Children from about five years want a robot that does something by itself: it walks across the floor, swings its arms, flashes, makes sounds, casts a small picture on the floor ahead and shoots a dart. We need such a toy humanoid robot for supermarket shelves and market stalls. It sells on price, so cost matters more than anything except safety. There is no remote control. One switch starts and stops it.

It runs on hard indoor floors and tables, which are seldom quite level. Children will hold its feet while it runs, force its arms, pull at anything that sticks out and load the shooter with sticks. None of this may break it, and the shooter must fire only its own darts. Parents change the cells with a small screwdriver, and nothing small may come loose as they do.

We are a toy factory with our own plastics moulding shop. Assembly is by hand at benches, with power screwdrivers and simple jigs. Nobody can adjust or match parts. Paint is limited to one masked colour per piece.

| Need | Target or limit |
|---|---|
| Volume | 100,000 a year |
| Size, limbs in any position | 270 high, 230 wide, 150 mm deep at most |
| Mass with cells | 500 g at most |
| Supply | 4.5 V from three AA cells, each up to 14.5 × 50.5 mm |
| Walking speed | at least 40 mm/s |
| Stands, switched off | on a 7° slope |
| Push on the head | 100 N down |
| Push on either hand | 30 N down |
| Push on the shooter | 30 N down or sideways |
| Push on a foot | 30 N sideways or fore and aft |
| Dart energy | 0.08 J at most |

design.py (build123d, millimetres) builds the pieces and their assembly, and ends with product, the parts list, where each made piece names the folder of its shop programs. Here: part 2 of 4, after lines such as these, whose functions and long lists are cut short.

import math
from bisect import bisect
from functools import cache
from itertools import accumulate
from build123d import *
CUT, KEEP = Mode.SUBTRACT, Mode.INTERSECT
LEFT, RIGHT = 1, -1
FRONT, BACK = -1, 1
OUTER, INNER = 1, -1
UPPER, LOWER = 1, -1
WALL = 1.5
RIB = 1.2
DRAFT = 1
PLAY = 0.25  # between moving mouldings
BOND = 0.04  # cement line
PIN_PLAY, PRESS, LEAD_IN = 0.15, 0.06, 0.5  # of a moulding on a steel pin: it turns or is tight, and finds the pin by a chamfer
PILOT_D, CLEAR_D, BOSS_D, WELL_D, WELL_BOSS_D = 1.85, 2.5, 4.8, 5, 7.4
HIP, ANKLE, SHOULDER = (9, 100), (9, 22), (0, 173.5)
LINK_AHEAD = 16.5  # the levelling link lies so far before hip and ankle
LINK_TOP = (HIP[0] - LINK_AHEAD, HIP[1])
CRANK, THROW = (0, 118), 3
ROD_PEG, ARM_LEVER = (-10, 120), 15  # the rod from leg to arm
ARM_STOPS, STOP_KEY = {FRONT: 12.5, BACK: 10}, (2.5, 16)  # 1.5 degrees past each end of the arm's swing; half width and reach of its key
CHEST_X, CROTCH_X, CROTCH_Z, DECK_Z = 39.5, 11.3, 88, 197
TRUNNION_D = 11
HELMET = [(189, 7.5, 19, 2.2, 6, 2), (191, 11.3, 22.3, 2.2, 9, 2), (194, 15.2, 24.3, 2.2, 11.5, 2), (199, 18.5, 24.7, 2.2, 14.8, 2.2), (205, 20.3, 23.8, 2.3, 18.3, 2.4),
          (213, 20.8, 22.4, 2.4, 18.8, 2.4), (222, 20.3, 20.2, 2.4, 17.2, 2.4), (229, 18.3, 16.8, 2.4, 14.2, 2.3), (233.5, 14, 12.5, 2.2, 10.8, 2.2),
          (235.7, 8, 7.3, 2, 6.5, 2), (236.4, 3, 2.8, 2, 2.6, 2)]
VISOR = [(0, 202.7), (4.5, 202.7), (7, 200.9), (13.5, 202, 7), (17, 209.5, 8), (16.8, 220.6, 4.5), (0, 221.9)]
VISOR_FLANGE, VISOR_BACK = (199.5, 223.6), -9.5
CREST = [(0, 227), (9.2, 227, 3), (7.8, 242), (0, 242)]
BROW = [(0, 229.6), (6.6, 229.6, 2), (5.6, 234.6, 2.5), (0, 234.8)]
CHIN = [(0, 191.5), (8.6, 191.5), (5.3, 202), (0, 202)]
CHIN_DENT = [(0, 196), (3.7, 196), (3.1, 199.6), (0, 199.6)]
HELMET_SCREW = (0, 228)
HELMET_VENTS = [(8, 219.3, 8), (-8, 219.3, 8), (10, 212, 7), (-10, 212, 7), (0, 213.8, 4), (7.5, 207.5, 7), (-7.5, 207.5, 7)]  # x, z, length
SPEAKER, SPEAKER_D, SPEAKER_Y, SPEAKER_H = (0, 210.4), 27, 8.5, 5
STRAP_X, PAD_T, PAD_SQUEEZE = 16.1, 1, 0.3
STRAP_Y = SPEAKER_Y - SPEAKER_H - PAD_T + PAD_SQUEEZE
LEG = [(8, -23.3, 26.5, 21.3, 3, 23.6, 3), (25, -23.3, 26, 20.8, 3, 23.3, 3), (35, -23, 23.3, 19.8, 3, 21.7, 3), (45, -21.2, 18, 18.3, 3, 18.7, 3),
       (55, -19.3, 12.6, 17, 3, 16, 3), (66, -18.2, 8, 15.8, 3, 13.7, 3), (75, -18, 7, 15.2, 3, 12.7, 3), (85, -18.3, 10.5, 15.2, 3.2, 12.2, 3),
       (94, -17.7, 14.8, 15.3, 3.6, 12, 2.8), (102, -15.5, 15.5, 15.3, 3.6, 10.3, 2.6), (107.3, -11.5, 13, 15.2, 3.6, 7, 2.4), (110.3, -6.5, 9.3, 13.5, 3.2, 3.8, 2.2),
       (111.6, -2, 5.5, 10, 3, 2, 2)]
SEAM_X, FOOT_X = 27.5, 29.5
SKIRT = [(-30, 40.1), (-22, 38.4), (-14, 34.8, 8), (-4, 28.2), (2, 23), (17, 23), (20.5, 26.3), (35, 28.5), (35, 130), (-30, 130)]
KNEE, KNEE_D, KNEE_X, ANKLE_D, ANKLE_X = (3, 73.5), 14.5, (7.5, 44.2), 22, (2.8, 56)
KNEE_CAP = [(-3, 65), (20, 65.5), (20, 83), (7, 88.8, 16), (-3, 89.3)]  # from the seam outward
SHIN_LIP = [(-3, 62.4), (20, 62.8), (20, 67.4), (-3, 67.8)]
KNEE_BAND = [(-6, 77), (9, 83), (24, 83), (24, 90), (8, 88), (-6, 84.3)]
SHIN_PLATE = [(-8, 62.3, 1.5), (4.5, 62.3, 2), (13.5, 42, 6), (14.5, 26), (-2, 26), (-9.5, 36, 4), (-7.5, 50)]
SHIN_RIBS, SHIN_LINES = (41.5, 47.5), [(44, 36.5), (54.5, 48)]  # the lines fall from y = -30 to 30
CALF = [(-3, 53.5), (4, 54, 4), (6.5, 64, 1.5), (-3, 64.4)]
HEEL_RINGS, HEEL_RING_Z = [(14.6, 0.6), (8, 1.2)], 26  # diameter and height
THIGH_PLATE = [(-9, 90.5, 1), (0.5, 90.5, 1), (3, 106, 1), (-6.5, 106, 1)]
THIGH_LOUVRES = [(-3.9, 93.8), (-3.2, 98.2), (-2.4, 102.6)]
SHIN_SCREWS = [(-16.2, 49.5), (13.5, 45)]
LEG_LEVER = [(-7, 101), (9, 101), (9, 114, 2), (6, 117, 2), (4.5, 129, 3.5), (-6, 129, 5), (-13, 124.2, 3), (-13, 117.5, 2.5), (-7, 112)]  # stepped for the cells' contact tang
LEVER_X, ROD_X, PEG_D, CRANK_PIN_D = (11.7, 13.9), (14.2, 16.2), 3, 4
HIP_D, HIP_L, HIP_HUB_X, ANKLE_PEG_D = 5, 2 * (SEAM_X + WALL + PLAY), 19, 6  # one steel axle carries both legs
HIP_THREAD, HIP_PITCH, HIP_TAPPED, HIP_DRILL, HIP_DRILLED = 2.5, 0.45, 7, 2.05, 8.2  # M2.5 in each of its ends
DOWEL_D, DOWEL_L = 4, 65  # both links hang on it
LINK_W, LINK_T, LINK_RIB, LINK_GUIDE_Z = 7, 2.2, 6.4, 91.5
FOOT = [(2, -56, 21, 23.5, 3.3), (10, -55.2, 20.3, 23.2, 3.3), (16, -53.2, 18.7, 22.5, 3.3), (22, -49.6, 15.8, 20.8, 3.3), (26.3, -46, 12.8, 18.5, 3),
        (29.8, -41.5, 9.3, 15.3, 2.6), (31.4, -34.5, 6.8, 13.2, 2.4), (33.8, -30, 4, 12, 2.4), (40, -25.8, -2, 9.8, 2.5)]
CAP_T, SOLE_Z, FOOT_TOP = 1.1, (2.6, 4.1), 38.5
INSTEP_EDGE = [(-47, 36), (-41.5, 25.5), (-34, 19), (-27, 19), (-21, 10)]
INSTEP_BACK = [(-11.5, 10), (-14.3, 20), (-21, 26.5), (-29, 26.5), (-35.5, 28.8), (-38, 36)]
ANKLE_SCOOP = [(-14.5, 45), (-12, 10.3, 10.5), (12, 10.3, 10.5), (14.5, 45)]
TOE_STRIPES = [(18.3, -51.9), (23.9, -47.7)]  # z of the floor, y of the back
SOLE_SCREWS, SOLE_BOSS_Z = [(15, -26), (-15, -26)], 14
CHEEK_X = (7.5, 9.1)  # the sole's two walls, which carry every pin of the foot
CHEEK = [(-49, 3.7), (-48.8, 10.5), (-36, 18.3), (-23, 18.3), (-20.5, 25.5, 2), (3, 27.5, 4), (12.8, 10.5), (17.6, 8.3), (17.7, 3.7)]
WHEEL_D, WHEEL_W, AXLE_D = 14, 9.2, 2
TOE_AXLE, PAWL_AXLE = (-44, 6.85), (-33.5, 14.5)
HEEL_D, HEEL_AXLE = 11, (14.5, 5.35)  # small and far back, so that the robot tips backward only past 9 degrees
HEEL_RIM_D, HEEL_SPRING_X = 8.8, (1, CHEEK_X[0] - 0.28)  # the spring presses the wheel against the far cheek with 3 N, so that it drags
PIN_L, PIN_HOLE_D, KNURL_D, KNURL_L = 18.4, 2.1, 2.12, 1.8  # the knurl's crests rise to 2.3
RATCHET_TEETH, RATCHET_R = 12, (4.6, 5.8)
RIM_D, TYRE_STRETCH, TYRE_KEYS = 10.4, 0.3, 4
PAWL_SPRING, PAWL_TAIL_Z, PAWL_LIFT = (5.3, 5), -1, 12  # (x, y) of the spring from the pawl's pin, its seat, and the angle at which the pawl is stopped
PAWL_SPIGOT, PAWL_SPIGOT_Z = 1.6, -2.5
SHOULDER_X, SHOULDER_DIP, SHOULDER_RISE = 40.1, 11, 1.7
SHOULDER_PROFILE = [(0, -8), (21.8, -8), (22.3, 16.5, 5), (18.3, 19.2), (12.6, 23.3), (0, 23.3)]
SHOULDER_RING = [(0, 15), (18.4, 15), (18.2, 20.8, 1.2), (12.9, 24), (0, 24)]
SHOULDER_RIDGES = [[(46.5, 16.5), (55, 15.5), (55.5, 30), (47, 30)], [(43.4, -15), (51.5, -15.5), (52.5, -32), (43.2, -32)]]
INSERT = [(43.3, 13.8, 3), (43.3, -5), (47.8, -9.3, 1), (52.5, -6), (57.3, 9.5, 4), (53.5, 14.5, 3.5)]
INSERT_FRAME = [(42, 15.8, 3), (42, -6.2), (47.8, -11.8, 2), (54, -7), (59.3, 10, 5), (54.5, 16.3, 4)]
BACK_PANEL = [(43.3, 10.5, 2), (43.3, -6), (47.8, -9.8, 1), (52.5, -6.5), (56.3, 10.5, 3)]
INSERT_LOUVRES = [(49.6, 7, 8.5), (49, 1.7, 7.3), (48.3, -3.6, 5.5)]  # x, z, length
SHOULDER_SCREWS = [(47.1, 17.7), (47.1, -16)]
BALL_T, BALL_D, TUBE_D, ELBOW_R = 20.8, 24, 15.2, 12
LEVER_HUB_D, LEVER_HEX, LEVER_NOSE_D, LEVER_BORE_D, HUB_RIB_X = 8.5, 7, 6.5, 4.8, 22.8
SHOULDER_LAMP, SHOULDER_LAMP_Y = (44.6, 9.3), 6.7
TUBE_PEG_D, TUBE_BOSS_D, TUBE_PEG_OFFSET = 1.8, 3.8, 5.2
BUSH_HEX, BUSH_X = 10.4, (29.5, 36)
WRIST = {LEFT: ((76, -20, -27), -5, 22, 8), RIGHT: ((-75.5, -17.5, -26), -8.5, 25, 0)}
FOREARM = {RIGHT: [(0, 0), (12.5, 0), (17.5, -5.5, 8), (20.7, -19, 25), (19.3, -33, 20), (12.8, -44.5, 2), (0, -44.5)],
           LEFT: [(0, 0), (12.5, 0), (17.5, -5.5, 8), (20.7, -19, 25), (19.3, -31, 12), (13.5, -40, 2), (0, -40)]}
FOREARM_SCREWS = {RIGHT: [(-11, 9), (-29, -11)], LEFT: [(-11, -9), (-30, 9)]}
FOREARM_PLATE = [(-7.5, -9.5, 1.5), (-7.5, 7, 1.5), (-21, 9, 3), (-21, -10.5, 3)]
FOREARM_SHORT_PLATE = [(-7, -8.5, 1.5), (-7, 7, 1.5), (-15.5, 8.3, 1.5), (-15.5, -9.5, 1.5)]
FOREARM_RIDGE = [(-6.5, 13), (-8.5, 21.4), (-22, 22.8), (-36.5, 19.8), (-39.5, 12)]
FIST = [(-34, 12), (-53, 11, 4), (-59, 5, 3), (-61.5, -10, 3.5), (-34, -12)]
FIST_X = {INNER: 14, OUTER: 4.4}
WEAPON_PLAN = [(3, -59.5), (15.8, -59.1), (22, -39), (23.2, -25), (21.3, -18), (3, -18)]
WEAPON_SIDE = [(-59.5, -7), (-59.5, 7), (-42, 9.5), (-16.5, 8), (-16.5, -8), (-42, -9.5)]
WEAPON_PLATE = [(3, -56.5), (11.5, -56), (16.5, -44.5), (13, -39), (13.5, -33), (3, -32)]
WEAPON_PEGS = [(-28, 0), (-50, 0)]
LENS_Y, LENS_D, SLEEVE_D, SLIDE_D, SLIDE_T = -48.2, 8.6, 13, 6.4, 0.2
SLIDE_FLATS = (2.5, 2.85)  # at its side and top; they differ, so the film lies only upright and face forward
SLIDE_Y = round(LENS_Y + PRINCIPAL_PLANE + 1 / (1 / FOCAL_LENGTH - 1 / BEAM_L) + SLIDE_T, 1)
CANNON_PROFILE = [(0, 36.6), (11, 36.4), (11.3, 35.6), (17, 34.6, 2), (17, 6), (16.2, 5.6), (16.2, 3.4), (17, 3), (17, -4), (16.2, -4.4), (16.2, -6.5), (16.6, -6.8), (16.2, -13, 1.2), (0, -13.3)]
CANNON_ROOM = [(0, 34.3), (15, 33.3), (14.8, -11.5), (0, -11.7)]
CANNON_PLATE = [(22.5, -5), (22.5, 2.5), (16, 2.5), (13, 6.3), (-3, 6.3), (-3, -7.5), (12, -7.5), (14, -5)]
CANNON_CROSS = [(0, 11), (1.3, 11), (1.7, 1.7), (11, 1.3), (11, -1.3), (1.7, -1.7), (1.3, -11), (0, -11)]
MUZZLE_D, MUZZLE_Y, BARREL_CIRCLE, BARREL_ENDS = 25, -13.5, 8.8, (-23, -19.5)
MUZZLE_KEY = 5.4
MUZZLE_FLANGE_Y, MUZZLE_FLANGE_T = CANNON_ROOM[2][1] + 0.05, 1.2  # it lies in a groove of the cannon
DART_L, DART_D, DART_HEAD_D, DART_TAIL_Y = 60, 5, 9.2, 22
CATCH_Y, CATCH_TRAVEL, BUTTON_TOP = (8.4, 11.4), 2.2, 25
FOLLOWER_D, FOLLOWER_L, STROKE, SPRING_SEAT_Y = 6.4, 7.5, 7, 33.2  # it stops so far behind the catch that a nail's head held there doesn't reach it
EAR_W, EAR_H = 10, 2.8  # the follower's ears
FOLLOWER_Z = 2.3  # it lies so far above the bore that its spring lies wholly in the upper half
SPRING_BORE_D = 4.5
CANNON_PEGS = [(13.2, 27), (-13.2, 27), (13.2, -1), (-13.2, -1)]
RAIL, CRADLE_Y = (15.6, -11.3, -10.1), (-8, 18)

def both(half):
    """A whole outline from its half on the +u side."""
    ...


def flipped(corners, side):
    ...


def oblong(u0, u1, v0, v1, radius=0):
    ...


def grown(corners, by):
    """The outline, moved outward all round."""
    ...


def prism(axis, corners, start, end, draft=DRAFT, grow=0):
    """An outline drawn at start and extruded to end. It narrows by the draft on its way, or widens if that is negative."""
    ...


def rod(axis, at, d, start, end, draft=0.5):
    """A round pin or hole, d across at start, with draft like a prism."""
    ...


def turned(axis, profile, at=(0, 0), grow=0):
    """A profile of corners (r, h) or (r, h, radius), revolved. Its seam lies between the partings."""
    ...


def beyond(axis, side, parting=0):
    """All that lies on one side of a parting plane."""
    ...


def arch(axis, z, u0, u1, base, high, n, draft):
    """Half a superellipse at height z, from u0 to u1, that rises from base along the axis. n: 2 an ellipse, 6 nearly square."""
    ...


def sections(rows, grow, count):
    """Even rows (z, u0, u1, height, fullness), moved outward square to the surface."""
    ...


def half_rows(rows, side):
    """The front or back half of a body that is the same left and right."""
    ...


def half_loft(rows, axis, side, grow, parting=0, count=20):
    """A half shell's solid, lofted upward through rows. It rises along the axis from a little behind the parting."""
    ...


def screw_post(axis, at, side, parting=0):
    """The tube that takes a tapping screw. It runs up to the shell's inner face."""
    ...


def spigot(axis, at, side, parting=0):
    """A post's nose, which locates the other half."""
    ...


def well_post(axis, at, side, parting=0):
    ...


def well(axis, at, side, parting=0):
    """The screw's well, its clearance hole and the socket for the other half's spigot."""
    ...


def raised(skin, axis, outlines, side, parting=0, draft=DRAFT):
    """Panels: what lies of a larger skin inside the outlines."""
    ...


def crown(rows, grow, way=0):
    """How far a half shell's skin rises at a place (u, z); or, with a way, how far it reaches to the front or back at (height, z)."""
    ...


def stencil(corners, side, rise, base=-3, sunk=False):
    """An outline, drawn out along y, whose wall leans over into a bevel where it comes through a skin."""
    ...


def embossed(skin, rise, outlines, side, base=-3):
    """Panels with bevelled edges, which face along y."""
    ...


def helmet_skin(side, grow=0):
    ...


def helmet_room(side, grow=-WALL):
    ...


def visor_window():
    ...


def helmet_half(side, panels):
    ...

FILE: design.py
def make_helmet_front():
    with BuildPart() as helmet:
        add(helmet_half(FRONT, [both(CREST), both(CHIN)]))
        add([stencil(both(dent), FRONT, crown(half_rows(HELMET, FRONT), 1.6), 2, True) - helmet_skin(FRONT, 0.9) for dent in (BROW, CHIN_DENT)], mode=CUT)
        add(helmet_room(FRONT) - screw_post("y", HELMET_SCREW, FRONT), mode=CUT)
        add(spigot("y", HELMET_SCREW, FRONT))
        add(visor_window(), mode=CUT)
    return helmet.part


def helmet_vents():
    return [prism("y", oblong(x - long / 2, x + long / 2, z - 1.2, z + 1.2, 0.6), SPEAKER_Y + 1.5, 25, -DRAFT) for x, z, long in HELMET_VENTS]


def make_helmet_back():
    x, z = SPEAKER
    rim, face = SPEAKER_D / 2, SPEAKER_Y
    ledges = [prism("y", oblong(-RIB / 2, RIB / 2, z + rim - 1.6, z + rim + 5), face - 2, 24, -0.5).rotate(Axis((x, 0, z), (0, 1, 0)), angle) for angle in (25, -25, 130, -130)]
    seat = rod("y", SPEAKER, SPEAKER_D + 0.1, face, face - 3, -DRAFT)
    posts = [screw_post("y", (hand * STRAP_X, z), BACK, STRAP_Y) for hand in (LEFT, RIGHT)]
    with BuildPart() as helmet:
        add(helmet_half(BACK, [both([(c[0], c[1] + 5.5 * (c[1] < 230), *c[2:]) for c in CREST])]))
        add(helmet_room(BACK) - [*(ledge - seat for ledge in ledges), *posts, well_post("y", HELMET_SCREW, BACK)], mode=CUT)
        add(well("y", HELMET_SCREW, BACK), mode=CUT)
        add(helmet_vents(), mode=CUT)
    return helmet.part


def make_visor():
    with BuildPart() as visor:
        add(helmet_skin(FRONT, -WALL - BOND) & prism("y", oblong(-22, 22, *VISOR_FLANGE), VISOR_BACK, -30, 0.5))
        add(helmet_skin(FRONT, -0.5) & prism("y", both(VISOR), VISOR_BACK - 0.1, -30, 0.5, -0.04))
        add(helmet_skin(FRONT, -WALL - 1.2), mode=CUT)
    return visor.part


def make_speaker_strap():
    """About the speaker's axis, with y = 0 on the foam pad that presses the magnet. Its ring holds the visor's lamp."""
    with BuildPart() as strap:
        with BuildSketch(Plane.XZ):
            SlotCenterToCenter(2 * STRAP_X, 4.6)
            Circle(4.5)
            with Locations((STRAP_X, 0), (-STRAP_X, 0)):
                Circle(CLEAR_D / 2, mode=CUT)
        extrude(amount=WALL)
        add(rod("y", (0, 0), 8.4, -1, -11, DRAFT))
        add([rod("y", (0, 0), 5.9, -12, -8, 0), rod("y", (0, 0), 4.8, -9, -WALL, DRAFT)], mode=CUT)
        add(prism("y", oblong(-1.85, 1.85, -6, 0), -WALL, -12, -DRAFT), mode=CUT)
    return strap.part


# ---------------------------------------------------------------- legs
def leg_rows(side):
    return [(*r[:3], *(r[3:5] if side == INNER else r[5:])) for r in LEG]


@cache
def leg_skin(side, grow=0):
    return half_loft(leg_rows(side), "x", side, grow, SEAM_X, 24)


def leg_plate(side, way, high, outline):
    """A plate across the seam, on the front or the back of the leg."""
    rise = crown(leg_rows(side), high, way)
    corners = [(SEAM_X + side * c[0], *c[1:]) for c in outline]
    return embossed(leg_skin(side, high), lambda x, z: rise(x - SEAM_X, z), [corners], way, 4)


def barrel(at, d, face, side, root, grow=0):
    """The drum of knee or ankle, with a bevel and a ring on its face."""
    r = d / 2
    ring = [] if grow else [(0.6 * r, 0), (0.56 * r, 0.5), (0.46 * r, 0.5), (0.42 * r, 0)]
    profile = [(0, root), (r + root / 50, root), (r, 2.2), (r - 1.8, 0), *ring, (0, 0)]
    return turned("x", [(u, face - side * h) for u, h in profile], at, grow)


def leg_drums(side, grow=0):
    k = side == OUTER
    return [barrel(KNEE, KNEE_D, KNEE_X[k], side, abs(KNEE_X[k] - SEAM_X) + 0.4 - 2 * grow, grow), barrel(ANKLE, ANKLE_D, ANKLE_X[k], side, 11 - grow, grow)]


def leg_room(side, grow=-WALL):
    return leg_skin(side, grow) + leg_drums(side, grow)


def ankle_peg(side):
    """It turns in the sole's cheek."""
    floor, shoulder, tip = ANKLE_X[side == OUTER] - side, FOOT_X + side * (CHEEK_X[1] + PLAY), FOOT_X + side * (CHEEK_X[0] - 1.5)
    r = ANKLE_PEG_D / 2
    return turned("x", [(1.75, tip), (r - 0.35, tip), (r - 0.05, tip + side * 0.3), (r, shoulder), (r + 0.8, shoulder), (r + 1.1, floor), (1.45, floor)], ANKLE)


def leg_half(side):
    """The outside of a half of the left leg, still solid."""
    plates = [SHIN_PLATE, *[THIGH_PLATE] * (side == OUTER)]
    lines = [prism("x", [(-30, z0 - 0.3), (30, z1 - 0.3), (30, z1 + 0.3), (-30, z0 + 0.3)], SEAM_X - side, SEAM_X + side * 28, -0.5) for z0, z1 in SHIN_LINES]
    with BuildPart() as half:
        add(leg_skin(side))
        add((lines[0] + lines[1]) - leg_skin(side, -0.35), mode=CUT)
        add(raised(leg_skin(side, 0.6), "x", [KNEE_BAND], side, SEAM_X))
        add(leg_plate(side, FRONT, 0.9, KNEE_CAP))
        add(leg_plate(side, FRONT, 1.7, SHIN_LIP))
        add(leg_plate(side, BACK, 1.3, CALF))
        for d, high in HEEL_RINGS:
            add(leg_skin(side, high) & rod("y", (SEAM_X - side * 0.3, HEEL_RING_Z), d, 15, 30, 0))
        add(raised(leg_skin(side, 1.3), "x", plates, side, SEAM_X))
        add(raised(leg_skin(side, 2.1), "x", [oblong(-5, 7.5, z - 1.7, z + 1.7, 1.5) for z in SHIN_RIBS], side, SEAM_X))
        add(prism("x", SKIRT, SEAM_X, SEAM_X + side * 35), mode=KEEP)
        add([drum & beyond("x", side, SEAM_X) for drum in leg_drums(side)])
    return half.part


def rod_peg(at):
    r, end = PEG_D / 2, ROD_X[1] + 0.3
    return turned("x", [(0, LEVER_X[1] - 0.5), (r, LEVER_X[1] - 0.5), (r - 0.03, end - 0.4), (r - 0.4, end), (0, end)], at)


def lever_gap():
    """The inner half is open under its lever, which the core forms."""
    return prism("x", [(-9.5, 107.5), (9.5, 107.5), (9.5, 131), (-16, 131), (-16, 112)], LEVER_X[1], SEAM_X + 1, -DRAFT)


def inner_windows():
    towards = (Vector(CRANK) - Vector(HIP)).normalized()
    along, across = towards * (THROW + CRANK_PIN_D / 2 + 0.4), Vector(towards.Y, -towards.X) * (CRANK_PIN_D / 2 + 0.1)
    slot = [(*tuple(Vector(CRANK) + along * a + across * b)[:2], 1.9) for a, b in ((1, 1), (-1, 1), (-1, -1), (1, -1))]
    (y, z), mouth, bore = LINK_TOP, LEVER_X[0], (HIP_D + PIN_PLAY) / 2
    return [prism("x", slot, LEVER_X[1] + 0.5, 10, 0), prism("x", oblong(y - 2.6, y + 2.8, z - 5.2, z + 5.2, 2.3), 17, 10),
            turned("x", [(0, mouth), (bore + LEAD_IN, mouth), (bore, mouth + LEAD_IN), (bore, HIP_HUB_X + 0.5), (0, HIP_HUB_X + 0.5)], HIP)]


@cache
def make_left_leg_inner():
    (y, z), r = HIP, HIP_D / 2 + 1.7
    posts = [*(well_post("x", at, INNER, SEAM_X) for at in SHIN_SCREWS), prism("x", oblong(y - r, y + 3 * r, z - r, z + r, r - 0.2), HIP_HUB_X, 10, -DRAFT)]
    with BuildPart() as leg:
        add(leg_half(INNER))
        add(rod("x", HIP, 2 * r - 0.6, LEVER_X[0], HIP_HUB_X - 2, -DRAFT))  # hub
        add(leg_room(INNER) - posts, mode=CUT)
        add(lever_gap(), mode=CUT)
        add([prism("x", LEG_LEVER, LEVER_X[1], LEVER_X[0]), ankle_peg(INNER)])
        add(rod_peg(ROD_PEG))
        add([*inner_windows(), *(well("x", at, INNER, SEAM_X) for at in SHIN_SCREWS)], mode=CUT)
    return leg.part


def hip_pocket():
    r = (HIP_D + PIN_PLAY) / 2
    return turned("x", [(0, SEAM_X - 1), (r + 1.3, SEAM_X - 1), (r, SEAM_X + 0.3), (r, SEAM_X + WALL), (4.3, SEAM_X + WALL), (4.7, 45), (0, 45)], HIP)


def link_guide():
    """A notched rib. It holds the link's eye before the dowel while the leg is pushed on, and keeps it there."""
    y, z, wide = LINK_TOP[0], LINK_GUIDE_Z, LINK_W / 2 + 0.3
    notch = prism("x", oblong(y - wide, y + wide + 0.2, z - 2, z + 2), FOOT_X + LINK_RIB / 2 + 0.5, SEAM_X - 1, -DRAFT)
    return prism("x", oblong(-20, y + wide + 2.2, z - RIB / 2, z + RIB / 2), SEAM_X + 0.5, 42, -0.5) - notch


@cache
def make_left_leg_outer():
    posts = [*(screw_post("x", at, OUTER, SEAM_X) for at in SHIN_SCREWS), rod("x", HIP, 11.6, SEAM_X, 45, -DRAFT), link_guide()]
    louvres = [prism("x", oblong(y - 3, y + 3, z - 1.3, z + 1.3, 0.8), 32, 45, -DRAFT) for y, z in THIGH_LOUVRES]
    with BuildPart() as leg:
        add(leg_half(OUTER))
        add((louvres[0] + louvres[1:]) - leg_skin(OUTER, 0.7), mode=CUT)
        add(leg_room(OUTER) - posts, mode=CUT)
        add([*(spigot("x", at, OUTER, SEAM_X) for at in SHIN_SCREWS), ankle_peg(OUTER)])
        add(hip_pocket(), mode=CUT)
    return leg.part


def opposite(part):
    """The other hand of a piece."""
    with BuildPart() as other:
        add(part)
        mirror(about=Plane.YZ, mode=Mode.REPLACE)
    return other.part


def make_right_leg_inner():
    return opposite(make_left_leg_inner())


def make_right_leg_outer():
    return opposite(make_left_leg_outer())


def make_levelling_link():
    """About its upper eye."""
    length = HIP[1] - ANKLE[1]
    with BuildPart() as link:
        for side in (LEFT, RIGHT):
            add(prism("x", both([(0, 0), (2.4, 0), (LINK_W / 2, -6), (LINK_W / 2, 12 - length), (2.2, -length), (0, -length)]), 0, side * LINK_T / 2))
            add(prism("x", oblong(-0.7, 0.7, -length, -4.2), side * 0.8, side * LINK_RIB / 2))  # rib against buckling
            add([rod("x", (0, 0), DOWEL_D + 3.4, 0, side * 1.8, 14), rod("x", (0, -length), 5.6, 0, side * (CHEEK_X[0] - PLAY))])  # eyes
        bore = (DOWEL_D + PIN_PLAY) / 2
        add([turned("x", [(0, -2), (bore + 0.9, -2), (bore, -1.1), (bore, 1.1), (bore + 0.9, 2), (0, 2)]), rod("x", (0, -length), AXLE_D + PIN_PLAY, -9, 9, 0)], mode=CUT)
    return link.part


def make_hip_axle():
    """About its middle. The screws bear on its ends and leave the legs free."""
    end, r, drill = HIP_L / 2, HIP_D / 2, HIP_DRILL / 2
    hole = [(0, end - HIP_DRILLED - drill * math.tan(math.radians(31))), (drill, end - HIP_DRILLED), (drill, end - HIP_TAPPED), (HIP_THREAD / 2, end - HIP_TAPPED), (HIP_THREAD / 2, end)]
    half = [*hole, (r - LEAD_IN, end), (r, end - LEAD_IN)]
    with BuildPart() as axle:
        add(turned("z", [*half, *((u, -h) for u, h in half[::-1])]))
    return axle.part


# ---------------------------------------------------------------- feet
def foot_outline(z, y0, y1, half, n):
    return Wire([arch("x", z, y0, y1, 0, side * half, n, 0) for side in (LEFT, RIGHT)])


@cache
def foot_skin(grow=0):
    return Solid.make_loft([foot_outline(*row) for row in sections(FOOT, grow, 18)])


def ankle_scoops():
    """Room for the ankle drums."""
    return [prism("x", ANKLE_SCOOP, hand * 6, hand * 30, 0) & prism("z", flipped(oblong(7.8, 40, -20, 20), hand), 8, 46, -0.5) for hand in (LEFT, RIGHT)]


def below_instep(drop=0):
    """From the side: the toe cap and the rim round the heel."""
    return prism("x", [(-65, 36), *INSTEP_EDGE, (9, 10), (12.5, 19.3), (25, 19.3), (25, -1), (-65, -1)], -30, 30, 0, -drop)


def heel_pocket(grow=0):
    """Room for the heel wheel."""
    return prism("z", oblong(-WHEEL_W / 2 - 0.9, WHEEL_W / 2 + 0.9, HEEL_AXLE[0], HEEL_AXLE[0] + HEEL_D / 2 + 0.6), SOLE_Z[0], HEEL_D + grow, 4, grow)


def make_foot_upper():
    posts = [screw_post("z", at, UPPER, SOLE_BOSS_Z) for at in SOLE_SCREWS]
    stripes = [prism("z", [(-12, y - 5), (12, y - 5), (12, y + 1.7, 1), (6.5, y + 0.2, 15), (-6.5, y + 0.2, 15), (-12, y + 1.7, 1)], z, z + 5, -3) for z, y in TOE_STRIPES]
    with BuildPart() as foot:
        add(foot_skin(CAP_T) & below_instep())
        add(foot_skin())
        add(stripes, mode=CUT)
        add(prism("z", oblong(-30, 30, -60, 25), SOLE_Z[1], FOOT_TOP, 0), mode=KEEP)
        add(foot_skin(-1.3) - posts, mode=CUT)
        add(heel_pocket(), mode=CUT)
        add(ankle_scoops(), mode=CUT)
    return foot.part


def make_instep_insert():
    with BuildPart() as insert:
        add(foot_skin(CAP_T - 0.05) & prism("x", INSTEP_EDGE + INSTEP_BACK, -30, 30, 0, -0.1))
        add(foot_skin(BOND), mode=CUT)
    return insert.part


def sole_holes():
    """Place and size of the holes through the cheeks: each pin is held by its knurl in the outer one, the ankle pegs turn."""
    pins = [TOE_AXLE, HEEL_AXLE, PAWL_AXLE, (-LINK_AHEAD, ANKLE[1])]
    return [*((at, PIN_HOLE_D) for at in pins), ((0, ANKLE[1]), ANKLE_PEG_D + PIN_PLAY)]


def sole_wells():
    top = SOLE_BOSS_Z - WALL
    return [turned("z", [(0, 1), (WELL_D / 2 + 0.2, 1), (WELL_D / 2, top), (CLEAR_D / 2, top), (CLEAR_D / 2, top + 3), (0, top + 3)], at) for at in SOLE_SCREWS]


def pawl_stop():
    """The height at which the spigot under the pawl's tail lands."""
    lift = math.radians(PAWL_LIFT)
    return PAWL_AXLE[1] - (PAWL_SPRING[1] + PAWL_SPIGOT / 2) * math.sin(lift) + PAWL_SPIGOT_Z * math.cos(lift)


def make_sole():
    _, toe, heel, half, n = FOOT[0]
    (z0, z1), (x0, x1) = SOLE_Z, CHEEK_X
    outline = lambda z, grow: foot_outline(z, toe - grow, heel + grow, half + grow, n)
    with BuildPart() as sole:
        add(Solid.make_loft([outline(z0, CAP_T - 1.2), outline(z1 - 0.8, CAP_T - 0.2), outline(z1, CAP_T - 0.15)], True))
        rim = Solid.make_loft([outline(z1 - 0.5, -1.7), outline(z1 + 1, -1.8)], True) - Solid.make_loft([outline(z1 - 1, -2.9), outline(z1 + 2, -2.8)], True)
        add(rim & beyond("y", FRONT, HEEL_AXLE[0] - 2.5))  # it locates the upper
        add([prism("x", CHEEK, -12, 12, 0) & prism("z", flipped(oblong(x0 - 0.1, x1 + 0.1, -55, 20), hand), z1 - 0.5, 30, 0.5) for hand in (LEFT, RIGHT)])
        add([rod("z", at, WELL_BOSS_D, SOLE_BOSS_Z, z1 - 0.5, -DRAFT) for at in SOLE_SCREWS])
        add(rod("z", (PAWL_SPRING[0], PAWL_AXLE[0] + PAWL_SPRING[1]), 2.2, pawl_stop(), z1 - 0.5, -DRAFT))  # the pawl's spring stands on this post
        windows = ((TOE_AXLE, WHEEL_D, WHEEL_W / 2 + 0.5), (HEEL_AXLE, HEEL_D, x0 - 0.2))  # the edge of the first keeps the tyre on its rim
        add([prism("z", oblong(-edge, x0 - 0.2, y - d / 2 - 0.3, y + d / 2 + 0.3, 0.5), z1 + 2, z0 - 1) for (y, _), d, edge in windows], mode=CUT)
        add([*(rod("x", at, d, -12, 12, 0) for at, d in sole_holes()), *sole_wells()], mode=CUT)
    return sole.part


def make_foot_pin():
    """From its plain end, with the knurl at the other."""
    with BuildPart() as pin:
        add(turned("z", pin_profile()))
    return pin.part


def pin_profile():
    r, knurl = AXLE_D / 2, KNURL_D / 2
    return [(0, 0), (r - 0.2, 0), (r, 0.2), (r, PIN_L - KNURL_L - 0.1), (knurl, PIN_L - KNURL_L), (knurl, PIN_L), (0, PIN_L)]


def wheel_profile(d):
    r, w, hub = d / 2, WHEEL_W / 2, CHEEK_X[0] - 0.35
    web = HEEL_SPRING_X[0]
    half = [(AXLE_D / 2 + 0.1, hub), (2, hub), (2.1, web), (r - 1.3, web), (r - 1.2, w), (r - 0.3, w), (r - 0.05, w - 0.4)]
    return [*half, (r, 0), *((c[0], -c[1], *c[2:]) for c in half[::-1])]


def make_idler_wheel():
    with BuildPart() as wheel:
        add(turned("x", wheel_profile(HEEL_RIM_D)))
    return wheel.part


def make_heel_tyre():
    """Stretched over the heel wheel's rim."""
    r, w, bore = HEEL_D / 2, WHEEL_W / 2, (HEEL_RIM_D - TYRE_STRETCH) / 2
    with BuildPart() as tyre:
        add(turned("x", [(bore, -w), (r - 0.1, -w, 0.6), (r, 0), (r - 0.1, w, 0.6), (bore + 0.08, w)]))
    return tyre.part


def tyre_keys(grow=0):
    key = prism("x", oblong(-0.6, 0.6, RIM_D / 2 - 0.6, RIM_D / 2 + 0.55), WHEEL_W / 2, -WHEEL_W / 2, 0.5, grow)
    return [key.rotate(Axis.X, 5 + 360 * k / TYRE_KEYS) for k in range(TYRE_KEYS)]

def make_ratchet_wheel():
    """Hub, rim and ratchet. The pawl lets its teeth pass only as the foot rolls forward."""
    (root, tip), w, end, rim, bore = RATCHET_R, WHEEL_W / 2, CHEEK_X[0] - 0.35, RIM_D / 2, AXLE_D / 2 + 0.1
    angles = [math.radians(80 + k * 360 / RATCHET_TEETH) for k in range(RATCHET_TEETH)]
    teeth = [(r * math.cos(a + lag), r * math.sin(a + lag)) for a in angles for r, lag in ((root, 0), (tip, 0), (tip, 0.08))]
    with BuildPart() as wheel:
        add(turned("x", [(bore, w), (bore + 0.1, -end), (2.2, -end), (2.4, w - 0.6), (rim - 1.3, w - 0.6), (rim - 1.2, -w), (rim - 0.4, -w), (rim - 0.08, 0.4 - w), (rim, w)]))
        add(tyre_keys())
        with BuildSketch(Plane.YZ.offset(w)):
            Polygon(*teeth, align=None)
            Circle(bore, mode=CUT)
        extrude(amount=end - w)
    return wheel.part


def make_tyre():
    """Stretched over the rim and its keys."""
    r, w, bore = WHEEL_D / 2, WHEEL_W / 2, (RIM_D - TYRE_STRETCH) / 2
    with BuildPart() as tyre:
        add(turned("x", [(bore, -w), (r - 0.1, -w, 0.6), (r, 0), (r - 0.1, w, 0.6), (bore + 0.08, w)]))
        add(tyre_keys(0.03), mode=CUT)
    return tyre.part


def make_pawl():
    """About its pin. The spring under its tail presses it on the ratchet wheel with 0.7 N mm, fifteen times the drag of its grease."""
    end, (x, y), half = CHEEK_X[0] - 0.35, PAWL_SPRING, PAWL_SPIGOT / 2
    with BuildPart() as pawl:
        with BuildSketch(Plane.YZ.offset(WHEEL_W / 2 + 0.35)):
            Polygon((-9.4, -2.9), (0, -2), (0, 2), (-5, 1), (-9.25, -1.7), align=None)
            Circle(2.3)
        extrude(amount=end - WHEEL_W / 2 - 0.35)
        add(prism("x", [(0, PAWL_TAIL_Z), (y + 2, PAWL_TAIL_Z), (y + 2, 0.6), (0, 2)], 2 * x - end, end, 0))  # tail
        add(prism("x", oblong(y - half, y + half, PAWL_SPIGOT_Z, 0), x - half, x + half, 0))
        add(rod("x", (0, 0), 4.4, x, -end))
        add([rod("x", (0, 0), AXLE_D + 0.2, x - way * 0.01, way * 9, -0.6) for way in (1, -1)], mode=CUT)
    return pawl.part


# ---------------------------------------------------------------- arms, about the point of the shoulders' axis at x = 0
SHOULDER_TILT = Pos(SHOULDER_X, 0, SHOULDER_RISE) * Rot(0, SHOULDER_DIP, 0)
BALL = (SHOULDER_TILT * Pos(BALL_T, 0, 0)).position


def forearm_place(hand):
    at, yaw, pitch, roll = WRIST[hand]
    return Pos(at) * Rot(0, 0, yaw) * Rot(pitch, 0, 0) * Rot(0, roll, 0)


@cache
def tube_plane(hand):
    """The arm tube's parting: through its ball and the forearm's axis, along which its x runs."""
    ball, wrist = Vector(hand * BALL.X, 0, BALL.Z), forearm_place(hand)
    ahead = (wrist * Pos(0, -1, 0)).position - wrist.position
    return Plane(ball, x_dir=ahead, z_dir=ahead.cross(wrist.position - ball))


def tube_path(hand):
    """Elbow and wrist in that plane. The tube leaves its ball along the shoulder's seam."""
    plane = tube_plane(hand)
    wrist = plane.to_local_coords(forearm_place(hand).position)
    return Vector(-wrist.Y * plane.y_dir.Y / plane.x_dir.Y, wrist.Y), Vector(wrist.X, wrist.Y)


def tube_exit(hand):
    """The way in which the tube leaves its ball, in the arm's frame."""
    plane = tube_plane(hand)
    return (plane.from_local_coords(tube_path(hand)[0]) - plane.origin).normalized()


def keyed(at, axis, partings, radius, start, end):
    """A key with a corner on each of the partings that it is moulded in or trapped by."""
    plane = Plane(at + axis * start, x_dir=partings[0], z_dir=axis)
    other = plane.to_local_coords(plane.origin + partings[1])
    turn = math.atan2(other.Y, other.X) % math.pi
    angles = sorted([0, turn, *([(turn + math.pi) / 2] if turn < 1.3 else [turn / 2] if turn > 1.85 else [])])
    corners = [plane.from_local_coords((radius * math.cos(a + half), radius * math.sin(a + half))) for half in (0, math.pi) for a in angles]
    return Solid.extrude(Face(Wire.make_polygon(corners)), axis * (end - start))


def ball_key(hand, grow=0):
    """In the arm's frame."""
    plane, inward = tube_plane(hand), -tube_exit(hand)
    return keyed(plane.origin, inward, (inward.cross(plane.z_dir), inward.cross(Vector(0, 1, 0))), 4.6 + grow, 8, 15 + 4 * grow)


def wrist_key(hand, grow=0):
    """In the arm's frame."""
    plane, wrist = tube_plane(hand), forearm_place(hand)
    return keyed(wrist.position, plane.x_dir, (plane.y_dir, Plane(wrist).z_dir), 9 + grow, -0.5, WALL + 0.8)


def tube_run(hand, grow=0):
    """Ball, bend and straight end of the arm tube, or of its bore."""
    elbow, wrist = tube_path(hand)
    r, way = TUBE_D / 2 + grow, elbow.normalized()
    turn = way.get_angle(Vector(1, 0, 0))
    cut = ELBOW_R * math.tan(math.radians(turn) / 2)
    disc = lambda at, normal: Face(Wire.make_circle(r, Plane(at, x_dir=(0, 0, 1), z_dir=normal)))
    start, end = elbow - way * cut, elbow + Vector(cut, 0)
    bend = Solid.revolve(disc(start, way), turn, Axis(end - Vector(0, ELBOW_R), (0, 0, -1)))
    runs = [Solid.extrude(disc((0, 0, 0), way), start), bend, Solid.extrude(disc(end, (1, 0, 0)), wrist - end + Vector(2 - 3 * grow, 0))]
    ball = Solid.make_sphere(BALL_D / 2 + grow, Plane((0, 0, 0), x_dir=(0.3, -1, 0)))
    return ball + runs


def tube_room(hand, grow=-1.4):
    way = tube_path(hand)[0].normalized()
    return tube_run(hand, grow) + Solid.make_cylinder(2.9 + grow / 1.4, 17, Plane((0, 0, 0), x_dir=(0, 0, 1), z_dir=-way))


def tube_pegs(hand):
    """Two where the tube leaves its ball, and one at the wrist."""
    elbow, wrist = tube_path(hand)
    way = elbow.normalized()
    across = Vector(way.Y, -way.X) * TUBE_PEG_OFFSET
    return [(p.X, p.Y) for p in (way * 9.5 + across, way * 9.5 - across, wrist + Vector(-3, TUBE_PEG_OFFSET))]


@cache
def arm_tube(hand):
    plane, (_, wrist) = tube_plane(hand), tube_path(hand)
    collars = [[(5, -5), (9, -4.9, 0.8), (9.2, -3), (10.3, -2.8, 0.8), (10.4, -0.15), (5, -0.05)], [(5, WALL + 0.15), (10.2, WALL + 0.25), (10.2, WALL + 1.5), (5, WALL + 1.6)]]
    with BuildPart() as tube:
        add(tube_run(hand))
        add([turned("x", [(c[0], wrist.X + c[1], *c[2:]) for c in collar], (wrist.Y, 0)) for collar in collars])
        add([plane.to_local_coords(key) for key in (ball_key(hand), wrist_key(hand))])
        add(tube_room(hand) - [rod("z", at, TUBE_BOSS_D, 0, side * 12, -0.5) for at in tube_pegs(hand) for side in (UPPER, LOWER)], mode=CUT)
    return tube.part


def tube_half(hand, side):
    """Sprayed silver, but for the seam and the ball's seat. The upper half's pegs locate the lower while they are cemented."""
    with BuildPart() as half:
        add(arm_tube(hand))
        split(bisect_by=Plane.XY, keep=Keep.TOP if side == hand else Keep.BOTTOM)
        if side == UPPER:
            add([rod("z", at, TUBE_PEG_D, hand * 0.5, -hand * 1.6, 2) for at in tube_pegs(hand)])
        else:
            add([rod("z", at, TUBE_PEG_D + 0.1, hand * 0.5, -hand * 2) for at in tube_pegs(hand)], mode=CUT)
    return half.part


def make_left_tube_upper():
    return tube_half(LEFT, UPPER)


def make_left_tube_lower():
    return tube_half(LEFT, LOWER)


def make_right_tube_upper():
    return tube_half(RIGHT, UPPER)


def make_right_tube_lower():
    return tube_half(RIGHT, LOWER)


@cache
def shoulder_skin(grow=0):
    return turned("x", SHOULDER_PROFILE, grow=grow).moved(SHOULDER_TILT)


def shoulder_bounds(side, grow=0):
    return prism("y", oblong(SHOULDER_X, 80, -40, 40), -side * bool(grow), side * 30, DRAFT, grow)


def shoulder_room(side, grow=-WALL):
    return shoulder_skin(grow) & shoulder_bounds(side, grow)


def hexagon(across):
    """With two corners on the v axis."""
    return [(across / math.sqrt(3) * math.sin(k * math.pi / 3), across / math.sqrt(3) * math.cos(k * math.pi / 3)) for k in range(6)]


def shoulder_ports():
    """The ball's seat, the way out for the steeper tube and the sockets for the arm lever's bush and nose."""
    way = tube_exit(RIGHT)
    return [Solid.make_sphere(BALL_D / 2 + 0.1, Plane(BALL, x_dir=(-1, 0, 0.3), z_dir=(0, 1, 0))), Solid.make_cylinder(TUBE_D / 2 + 0.15, 20, Plane(BALL, z_dir=(-way.X, 0, way.Z))),
            prism("x", hexagon(BUSH_HEX), BUSH_X[0] - 0.5, BUSH_X[1] + 0.2, 0), rod("x", (0, 0), LEVER_NOSE_D + PLAY, BUSH_X[1], SHOULDER_X + 3, 0)]


def insert_window():
    return prism("y", INSERT, -10, -30, -0.5)


def lamp_holder():
    """A slotted post in the back half. The lamp's flange is glued on it, and its legs lie inside."""
    (x, z), y = SHOULDER_LAMP, SHOULDER_LAMP_Y
    post = prism("y", oblong(SHOULDER_X - 2, x + 2.8, z - 2.8, z + 2.8, 2.6), y, 30, -0.5)
    return post - [rod("y", SHOULDER_LAMP, 3.3, y - 1, 31), prism("y", oblong(x - 1.1, x + 1.1, z - 4, z), y - 1, y + 6, 0.5)]


@cache
def shoulder_half(side):
    """A half of the left shoulder, without the seat for the tube's key."""
    r, wall = TRUNNION_D / 2, CHEST_X - WALL - PLAY
    trunnion = turned("x", [(0, BUSH_X[0]), (r + 1.6, BUSH_X[0]), (r + 2, BUSH_X[0] + 0.4), (r + 2, wall - 0.05), (r, wall), (r, SHOULDER_X + 1), (0, SHOULDER_X + 1)])
    key = prism("y", oblong(wall - 0.2, SHOULDER_X + 0.6, r - 1.5, STOP_KEY[1]), 0, side * STOP_KEY[0])
    posts = [screw_post("y", at, side) for at in SHOULDER_SCREWS] if side == FRONT else [*(well_post("y", at, side) for at in SHOULDER_SCREWS), lamp_holder()]
    with BuildPart() as half:
        add([shoulder_skin(), turned("x", SHOULDER_RING).moved(SHOULDER_TILT)])
        add(raised(shoulder_skin(0.8), "y", [INSERT_FRAME if side == FRONT else BACK_PANEL], side))
        add(embossed(shoulder_skin(1.7), lambda x, z: math.sqrt(max(24 ** 2 - z ** 2, 0)), SHOULDER_RIDGES, side))
        add(shoulder_bounds(side), mode=KEEP)
        add([trunnion & beyond("y", side), key])
        add(shoulder_room(side) - posts, mode=CUT)
        add(shoulder_ports(), mode=CUT)
        if side == FRONT:
            add([spigot("y", at, FRONT) for at in SHOULDER_SCREWS])
            add(insert_window(), mode=CUT)
        else:
            add([well("y", at, BACK) for at in SHOULDER_SCREWS], mode=CUT)
            add(louvres(0.2), mode=CUT)
    return half.part


def louvres(grow, side=BACK):
    slots = [prism("y", oblong(x - long / 2, x + long / 2, z - 1.6, z + 1.6, 1.3), side * 12, side * 30, -DRAFT) for x, z, long in INSERT_LOUVRES]
    return (slots[0] + slots[1:]) - shoulder_skin(grow)


def shoulder_back(hand):  # rib
    """With the rib in which the arm tube's key lies. The key sets the tube's angle, and the ball is cemented in its seat."""
    seat, inward = ball_key(hand, 0.1), -tube_exit(hand)
    frame = Plane(tube_plane(hand).origin + inward * 13.3, x_dir=inward, z_dir=(0, 1, 0))
    rib = prism("z", oblong(-0.7, 0.7, -6.2, 6.2), 0, 24, -0.5).moved(Location(frame))
    room = shoulder_room(BACK, -WALL / 2)
    with BuildPart() as half:
        add(shoulder_half(BACK) if hand == LEFT else opposite(shoulder_half(BACK)))
        add((rib - seat) & (room if hand == LEFT else opposite(room)))
    return half.part


def make_left_shoulder_front():
    return shoulder_half(FRONT)


def make_left_shoulder_back():
    return shoulder_back(LEFT)


def make_right_shoulder_front():
    return opposite(shoulder_half(FRONT))


def make_right_shoulder_back():
    return shoulder_back(RIGHT)


def insert_recess(grow=0):
    return shoulder_skin(grow - 0.7) & prism("y", grown(INSERT, grow - 1.2), -9, -30)


@cache
def make_left_shoulder_insert():
    with BuildPart() as insert:
        add(shoulder_skin(-WALL - BOND) & prism("y", INSERT, -10, -30, 0.5, 1))
        add(shoulder_skin(1.1) & prism("y", INSERT, -10.5, -30, 0.5, -0.03))
        add(shoulder_skin(-WALL - 1.1), mode=CUT)
        add(insert_recess(), mode=CUT)
        add(louvres(0.5, FRONT), mode=CUT)
    return insert.part


def make_right_shoulder_insert():
    return opposite(make_left_shoulder_insert())


@cache
def forearm_skin(hand, grow=0):
    return turned("y", FOREARM[hand], grow=grow)


def forearm_bounds(hand, side, grow=0):
    """The half on that side, with draft on the flat ends."""
    return prism("x", oblong(FOREARM[hand][-1][1], 0, -30, 30), -side * bool(grow), side * 30, DRAFT, grow)


def fist(side, grow=0):
    high, foot = FIST_X[side] + grow, -side * bool(grow)
    return prism("x", FIST, foot, side * high, 2, grow) & prism("x", FIST, side * (high - 8), side * (high + 0.5), 45, grow + 6 * (side == INNER) + 8 * (side == OUTER)).fuse(beyond("x", -side, side * (high - 8)))


def forearm_room(hand, side, grow=-WALL):
    """side: toward +x or -x."""
    room = forearm_skin(hand, grow) & forearm_bounds(hand, side, grow)
    return room + (fist(side, grow) if hand == LEFT else prism("x", FOREARM_RIDGE, -side, side * (4.6 + grow), 12, grow))


def bezel_key(grow=0):
    """It clocks the bezel in the forearm, and the tube in the bezel."""
    end = FOREARM[RIGHT][-1][1]
    return prism("y", oblong(-0.8, 0.8, SLEEVE_D / 2 - 0.8, 8), end - 0.3 - 5 * grow, end + WALL + 1.4 + 9 * grow, 0, grow)


def forearm_ports(hand):
    ports = [wrist_key(hand, 0.1).moved(forearm_place(hand).inverse()), rod("y", (0, 0), TUBE_D + 0.25, 1, -3, 0)]
    if hand == RIGHT:
        ports += [rod("y", (0, 0), SLEEVE_D + 0.2, -41, -46, 0), prism("x", oblong(-25.1, -18.9, 19, 25), -1.1, 1.1, 0), bezel_key(0.1)]
    return ports


def weapon_sockets():
    return [rod("x", at, 2.9, x, 30, 0) for at, x in zip(WEAPON_PEGS, (16, 2))]


def forearm_half(hand, side):
    """side: toward +x or -x. The screws go in from the side that faces the body."""
    inner, end = side != hand, FOREARM[hand][-1][1]
    posts = [(well_post if inner else screw_post)("x", at, side) for at in FOREARM_SCREWS[hand]]
    with BuildPart() as half:
        add(forearm_skin(hand))
        if hand == RIGHT or inner:
            add(raised(forearm_skin(hand, 1), "x", [FOREARM_PLATE], side))
            add(prism("x", [(end + 8.5 + z, y) for y, z in hexagon(13)], side * 12, side * 19.8, 20))  # hexagon stud
        else:
            add(raised(forearm_skin(hand, 1), "x", [FOREARM_SHORT_PLATE], side))
        add(forearm_skin(hand, 1.2 if hand == LEFT else 0.7) & prism("z", both([(0, -8), (7, -8), (7.5, -24), (5, -36), (0, -36)]), 10, 30, 0))  # top plate
        add(prism("x", oblong(end + 15.5, end + 16.2, -26, 26), -side, side * 25, -0.5) - forearm_skin(hand, -0.35), mode=CUT)  # groove all round
        add(forearm_bounds(hand, side), mode=KEEP)
        add(fist(side) if hand == LEFT else prism("x", FOREARM_RIDGE, 0, side * 4.6, 12))
        if hand == LEFT and inner:
            add(prism("x", [(-35, 8), (-36.5, 14.8, 2.5), (-48.5, 14.8, 5), (-54.5, 7)], 0, side * 9, 13))  # thumb
            add([prism("x", oblong(-64, -44, z - 0.3, z + 0.3), -side, side * 16, -0.5) - fist(side, -0.4) for z in (-5, 0.5, 6)], mode=CUT)  # fingers
        add(forearm_room(hand, side) - posts, mode=CUT)
        add(forearm_ports(hand), mode=CUT)
        if inner:
            add([well("x", at, side) for at in FOREARM_SCREWS[hand]], mode=CUT)
        else:
            add([spigot("x", at, side) for at in FOREARM_SCREWS[hand]])
        if hand == LEFT and not inner:
            add(weapon_sockets(), mode=CUT)
    return half.part


def make_left_forearm_outer():
    return forearm_half(LEFT, LEFT)


def make_left_forearm_inner():
    return forearm_half(LEFT, RIGHT)


def make_right_forearm_outer():
    return forearm_half(RIGHT, RIGHT)


def make_right_forearm_inner():
    return forearm_half(RIGHT, LEFT)


def weapon_body(grow=0):
    plan = [(-2 if x == WEAPON_PLAN[0][0] else x, y) for x, y in WEAPON_PLAN]
    return prism("z", plan, -12, 12, 0, grow) & prism("x", WEAPON_SIDE, 0, 28, 3, grow + 0.6)


def make_fist_weapon():
    nose = WEAPON_PLAN[0][1]
    with BuildPart() as weapon:
        add(weapon_body())
        add(weapon_body(0.9) & prism("x", [(-46, -3.5), (-46, 3.5), (-41, 5.5), (-26, 5), (-26, -5), (-41, -5.5)], 10, 30))
        add(weapon_body(0.7) & prism("z", WEAPON_PLATE, -13, 13, 0))
        add(weapon_body(-WALL), mode=CUT)
        add([forearm_skin(LEFT, BOND), beyond("x", RIGHT, FIST_X[OUTER] + BOND)], mode=CUT)
        add([rod("y", (10, z), d, nose + 0.5, nose - long, 3) for z, d, long in ((3.2, 3.8, 1.6), (-3.4, 4.2, 3.5))])  # dummy barrels
        add([rod("x", at, 2.75, tip, root, -0.5) for at, tip, root in zip(WEAPON_PEGS, (17.8, 2.5), (22.5, 17.8))])  # pegs
    return weapon.part


def ridge_height(y):
    (y0, z0), (y1, z1) = FOREARM_RIDGE[1:3] if y >= FOREARM_RIDGE[2][0] else FOREARM_RIDGE[2:4]
    return z0 + (z1 - z0) * (y - y0) / (y1 - y0)


def make_forearm_trim():
    """The dark strip on the right forearm; its foot is trapped in the seam."""
    band = lambda ys, low, high: [*((y, ridge_height(y) + low) for y in ys), *((y, ridge_height(y) + high) for y in ys[::-1])]
    with BuildPart() as trim:
        for side in (LEFT, RIGHT):
            add([prism("x", band(ys, BOND, high), 0, side * wide, 3) for ys, high, wide in (((-10.5, -22, -35), 1.4, 1.6), ((-23, -27.5), 1.6, 2.6), ((-30.5, -36), 1.9, 3.6))])
            add([prism("x", band((-19, -22, -25), -2.8, 0.5), 0, side, 0), prism("x", band((-17, -22, -27), -3.6, -WALL - 0.55), 0, side, 0)])
    return trim.part


def make_projector_bezel():
    end, bore = FOREARM[RIGHT][-1][1], SLEEVE_D / 2 - 1.3
    profile = [(3.5, -51), (5.6, -51, 0.4), (6, -49.4), (10.3, -46.6), (12.1, -46.2, 0.6), (12.3, end - 0.05), (SLEEVE_D / 2, end - 0.05), (SLEEVE_D / 2 - 0.03, end + WALL + 0.1),
               (bore + 0.06, end + WALL + 0.1), (bore, -46.9), (LENS_D / 2 + 0.08, -46.9), (LENS_D / 2 + 0.05, LENS_Y - 0.6), (3.5, LENS_Y - 0.6)]
    with BuildPart() as bezel:
        add([turned("y", profile), bezel_key()])
        rib, lug = (prism("z", [(5.7, -48.5), (5.7, -50.3), (10, -47.5 - high), (10, -46)], -wide / 2, wide / 2, 0) for wide, high in ((0.9, 0), (2, 0.8)))
        add([(rib if k % 8 else lug).rotate(Axis.Y, 15 * k - 90) for k in range(24)])
    return bezel.part


def make_projector_lens():
    """About its middle. Two faces of radius 12 in acrylic give the focal length."""
    r, rim, face = LENS_D / 2, 0.6, 12
    sag = face - math.sqrt(face ** 2 - 3.4 ** 2)
    with BuildPart() as lens:
        with BuildSketch(Plane.XY):
            with BuildLine():
                Polyline((3.4, -rim), (r, -rim), (r, rim), (3.4, rim))
                RadiusArc((3.4, rim), (0, rim + sag), -face)
                Line((0, rim + sag), (0, -rim - sag))
                RadiusArc((0, -rim - sag), (3.4, -rim), -face)
            make_face()
        revolve(axis=Axis.Y)
    return lens.part


def make_projector_tube():
    """It holds lens, slide and lamp in line."""
    wall, slide, nose = FOREARM[RIGHT][-1][1] + WALL + 0.1, SLIDE_Y, SLEEVE_D / 2 - 1.3 - BOND
    seat = SLIDE_D / 2 + 0.05
    profile = [(seat + 0.12, LENS_Y + 0.6), (LENS_D / 2, LENS_Y + 0.6), (LENS_D / 2, -46.8), (nose - 0.3, -46.8), (nose, -46.5), (nose + 0.06, wall), (8.3, wall), (8.3, wall + 1.3), (5, wall + 1.3),
               (4.8, slide + 1.2), (4.1, slide + 2), (3.95, slide + 10.8), (2.95, slide + 10.8), (2.95, slide + 9.5), (2.68, slide + 9.5), (2.55, slide + 1.2), (2.1, slide + 1.2), (2.1, slide), (seat, slide)]
    side, top = (flat + 0.05 for flat in SLIDE_FLATS)
    wedge = lambda flat: [(flat, slide + 0.5), (flat, slide - 0.6), (seat + 0.2, slide - 4), (seat + 0.2, slide + 0.5)]
    with BuildPart() as tube:
        add(turned("y", profile))
        add([prism("z", wedge(side), -1, 1, 0), prism("x", [(y, r) for r, y in wedge(top)], -0.8, 0.8, 0)])  # keys for the slide's flats
        add(prism("y", oblong(-0.9, 0.9, SLEEVE_D / 2 - 0.9, 9), wall - 0.5, wall + 2, 0), mode=CUT)  # notch for the bezel's key
    return tube.part


def make_projector_slide():
    """Film, without its print."""
    with BuildPart() as film:
        with BuildSketch():
            Circle(SLIDE_D / 2)
            with Locations(SLIDE_FLATS):
                Rectangle(SLIDE_D, SLIDE_D, align=Align.MAX, mode=KEEP)
        extrude(amount=SLIDE_T)
    return film.part


def lever_bore(grow=0):
    """For the arm's wires, which are laid in through the slot with their plug on."""
    ends = LEVER_X[0] - 1, SHOULDER_X + 1
    return rod("x", (0, 0), LEVER_BORE_D + 2 * grow, *ends) + prism("x", oblong(0, 6, -0.85, 0.85), *ends, 0.5)


def make_arm_lever():
    """Its hexagon turns the shoulder through the rubber bush."""
    x0, x1 = LEVER_X
    with BuildPart() as lever:
        with BuildSketch(Plane.YZ.offset(x0)):
            Circle(LEVER_HUB_D / 2 + 0.8)
            SlotCenterPoint((-ARM_LEVER / 2, 0), (-ARM_LEVER, 0), 6)
        extrude(amount=x1 - x0)
        add(rod("x", (0, 0), LEVER_HUB_D + 0.1, x1 - 0.2, BUSH_X[0]))
        add(prism("x", hexagon(LEVER_HEX + 0.06), BUSH_X[0] - 0.5, BUSH_X[1] - 0.2, 0.6))
        add([rod("x", (0, 0), LEVER_NOSE_D, BUSH_X[1] - 1, SHOULDER_X + 0.5), rod_peg((-ARM_LEVER, 0))])
        add(lever_bore(), mode=CUT)
    return lever.part


def make_arm_bush():
    """Of 40 Shore A. It twists when a hand forces the arm against its stop, so the rod bears 25 N at most."""
    with BuildPart() as bush:
        with BuildSketch(Plane.YZ.offset(BUSH_X[0])):
            Polygon(*hexagon(BUSH_HEX + 0.2), align=None)
            Polygon(*hexagon(LEVER_HEX - 0.3), align=None, mode=CUT)
        extrude(amount=BUSH_X[1] - BUSH_X[0])
    return bush.part


ROD_LENGTH = math.dist(ROD_PEG, (SHOULDER[0] - ARM_LEVER, SHOULDER[1]))


def make_arm_rod():
    """About one eye, along y. It fits either way round."""
    with BuildPart() as link:
        with BuildSketch(Plane.YZ):
            Rectangle(ROD_LENGTH, 4, align=(Align.MIN, Align.CENTER))
            with Locations((0, 0), (ROD_LENGTH, 0)):
                Circle(PEG_D / 2 + 1.7)
                Circle(PEG_D / 2 + 0.1, mode=CUT)
        extrude(amount=(ROD_X[1] - ROD_X[0]) / 2, both=True)
        add([prism("x", oblong(9, ROD_LENGTH - 9, -0.6, 0.6), 0, side * 2) for side in (LEFT, RIGHT)])  # ribs against buckling
    return link.part


# ---------------------------------------------------------------- cannon
EARS_Y = DART_TAIL_Y + FOLLOWER_L - 1.5  # the front of the follower's ears, cocked
CATCH_FOOT, CATCH_SPRING_Z = -12.4, (-14.2, -6.5)


def cannon_room(grow=0):
    return turned("y", CANNON_ROOM, grow=grow)


def cannon_ribs(side):
    """Cross ribs that back the muzzle's flange, carry its tube and guide the catch, and runners for the follower."""
    def rib(y0, y1, *holes):
        return prism("z", oblong(-17, 17, y0, y1), 0, side * 17, -0.5) - holes

    def bore(d, z=0):
        """It opens toward the seam."""
        return rod("y", (0, z), d, -3, 35, 0) + [prism("y", oblong(-d / 2, d / 2, -1, z), -3, 35, 0)] * (z > 0 and side == UPPER)

    passage = bore(FOLLOWER_D + 0.3, FOLLOWER_Z), bore(DART_D + 0.4)
    ribs = [rib(CATCH_Y[0] - 1.6, CATCH_Y[0] - 0.3, *passage), rib(CATCH_Y[1] + 0.3, CATCH_Y[1] + 1.6, *passage), rib(EARS_Y - STROKE - RIB, EARS_Y - STROKE, *passage), rib(EARS_Y + 2.2, EARS_Y + 3.4, bore(SPRING_BORE_D, FOLLOWER_Z)),
            rib(-1.6, -0.4, bore(8.1), prism("z", oblong(-MUZZLE_KEY - 0.1, MUZZLE_KEY + 0.1, -3, 1), -side, side * (RIB / 2 + 0.1)))]
    trough = [rod("y", (0, FOLLOWER_Z), FOLLOWER_D + 0.3, 0, EARS_Y + 2.3, 0), rod("y", (0, FOLLOWER_Z), SPRING_BORE_D, 0, 35, 0),
              prism("x", [(0, -2.3), (DART_TAIL_Y, -2.3), (DART_TAIL_Y + 3, 0.5), (0, 0.5)], -3.2, 3.2, 0)]
    runners = [prism("z", oblong(x - 0.5, x + 0.5, EARS_Y - STROKE - 0.5, EARS_Y + 2.7), FOLLOWER_Z + side * (EAR_H / 2 + PLAY), side * 19.5, -0.5) - trough for x in (2.2, -2.2)]
    guides = [prism("z", flipped(oblong(5.4, 6.6, CATCH_Y[0] - 0.8, CATCH_Y[1] + 0.8), hand), 0, side * 17, -0.5) for hand in (LEFT, RIGHT)]
    seat = prism("z", oblong(-2.2, 2.2, SPRING_SEAT_Y, 36), 0, 17, -0.5)  # the spring lies wholly in the upper half
    groove_back = MUZZLE_FLANGE_Y + MUZZLE_FLANGE_T + PLAY
    ring = rib(groove_back, groove_back + RIB, cannon_mouth())
    return [*ribs, ring, *runners, *guides, *[seat] * (side == UPPER)]


def cannon_mouth():
    return rod("y", (0, 0), MUZZLE_D + 0.2, -8, -15, 0)


def button_hole():
    y = sum(CATCH_Y) / 2
    return prism("z", oblong(-2.75, 2.75, y - 1.75, y + 1.75), 13, 24, -0.5)


def sight_rooms(grow=0):
    return [prism("z", corners, 14, 18.6 + grow, 2, grow) for corners in (oblong(-4, 4, 14, 19.5), oblong(-1.3, 1.3, 0.5, 6))]


def cannon_half(side):
    pegs = [rod("z", at, 4.4, 0, side * 17, -0.5) for at in CANNON_PEGS]
    with BuildPart() as half:
        add(turned("y", CANNON_PROFILE))
        add(turned("y", [(0, 30), (17.9, 30), (17.9, -5), (0, -5)]) & prism("x", CANNON_PLATE, -20, 20, 0))
        add(turned("y", [(0, 36), (5.6, 36), (5, 37.3), (2.6, 37.4), (2.2, 38), (0, 38.05)]))  # boss on the rear
        add(turned("y", [(0, 36), (10, 36), (9.9, 36.7), (0, 37.3)]) & prism("y", both(CANNON_CROSS), 35, 38, 0))  # four ribs round it
        add(beyond("z", side), mode=KEEP)
        add(cannon_room() - [*cannon_ribs(side), *pegs], mode=CUT)
        add(cannon_mouth(), mode=CUT)
    return half.part


def make_cannon_upper():
    with BuildPart() as cannon:
        add(cannon_half(UPPER))
        add(prism("z", both([(0, 23), (8.3, 23), (8.8, 8), (4, 1), (3.4, -9), (0, -9)]), 14.4, 18.6, 14) - cannon_room(0.8))  # stepped sight
        add(prism("z", both([(0, 21), (6.4, 21), (6.4, 7.5), (2.8, 3), (2.4, -4), (0, -4)]), 18, 20.4, 18))
        add([prism("z", oblong(-4.4, 4.4, 13, 19), 19.8, 21, -10), prism("z", oblong(-1.3, 1.3, 20.6, 24), 17.4, 21, -10)], mode=CUT)  # its recess and notch
        add([room - cannon_ribs(UPPER) for room in sight_rooms()], mode=CUT)
        add(button_hole(), mode=CUT)
        add([rod("z", at, 2.1, 0.5, -2.5) for at in CANNON_PEGS])
    return cannon.part


def make_cannon_lower():
    x, z0, z1 = RAIL
    y = sum(CATCH_Y) / 2
    with BuildPart() as cannon:
        add(cannon_half(LOWER))
        add([prism("y", flipped(oblong(12, x, z0, z1), hand), CRADLE_Y[0] + 2, CRADLE_Y[1], 0) for hand in (LEFT, RIGHT)])  # rails
        add(prism("z", oblong(-2, 2, CRADLE_Y[1] + 0.1, CRADLE_Y[1] + 2), -16, -18.5))  # stop behind the cradle
        add(prism("x", [(CRADLE_Y[0] - 0.1, -16), (CRADLE_Y[0] - 0.4, -18), (CRADLE_Y[0] - 1, -18), (CRADLE_Y[0] - 4.6, -16)], -1.5, 1.5, 0))  # barb before it
        add(prism("z", oblong(-5.3, 5.3, CATCH_Y[0] - 0.2, CATCH_Y[1] + 0.2), CATCH_FOOT - CATCH_TRAVEL, -10, 0), mode=CUT)  # the catch stops on this floor
        add(rod("z", (0, y), 3.9, CATCH_SPRING_Z[0], -2, -0.5), mode=CUT)
        add([rod("z", at, 2.2, 1, -3, 0) for at in CANNON_PEGS], mode=CUT)
    return cannon.part
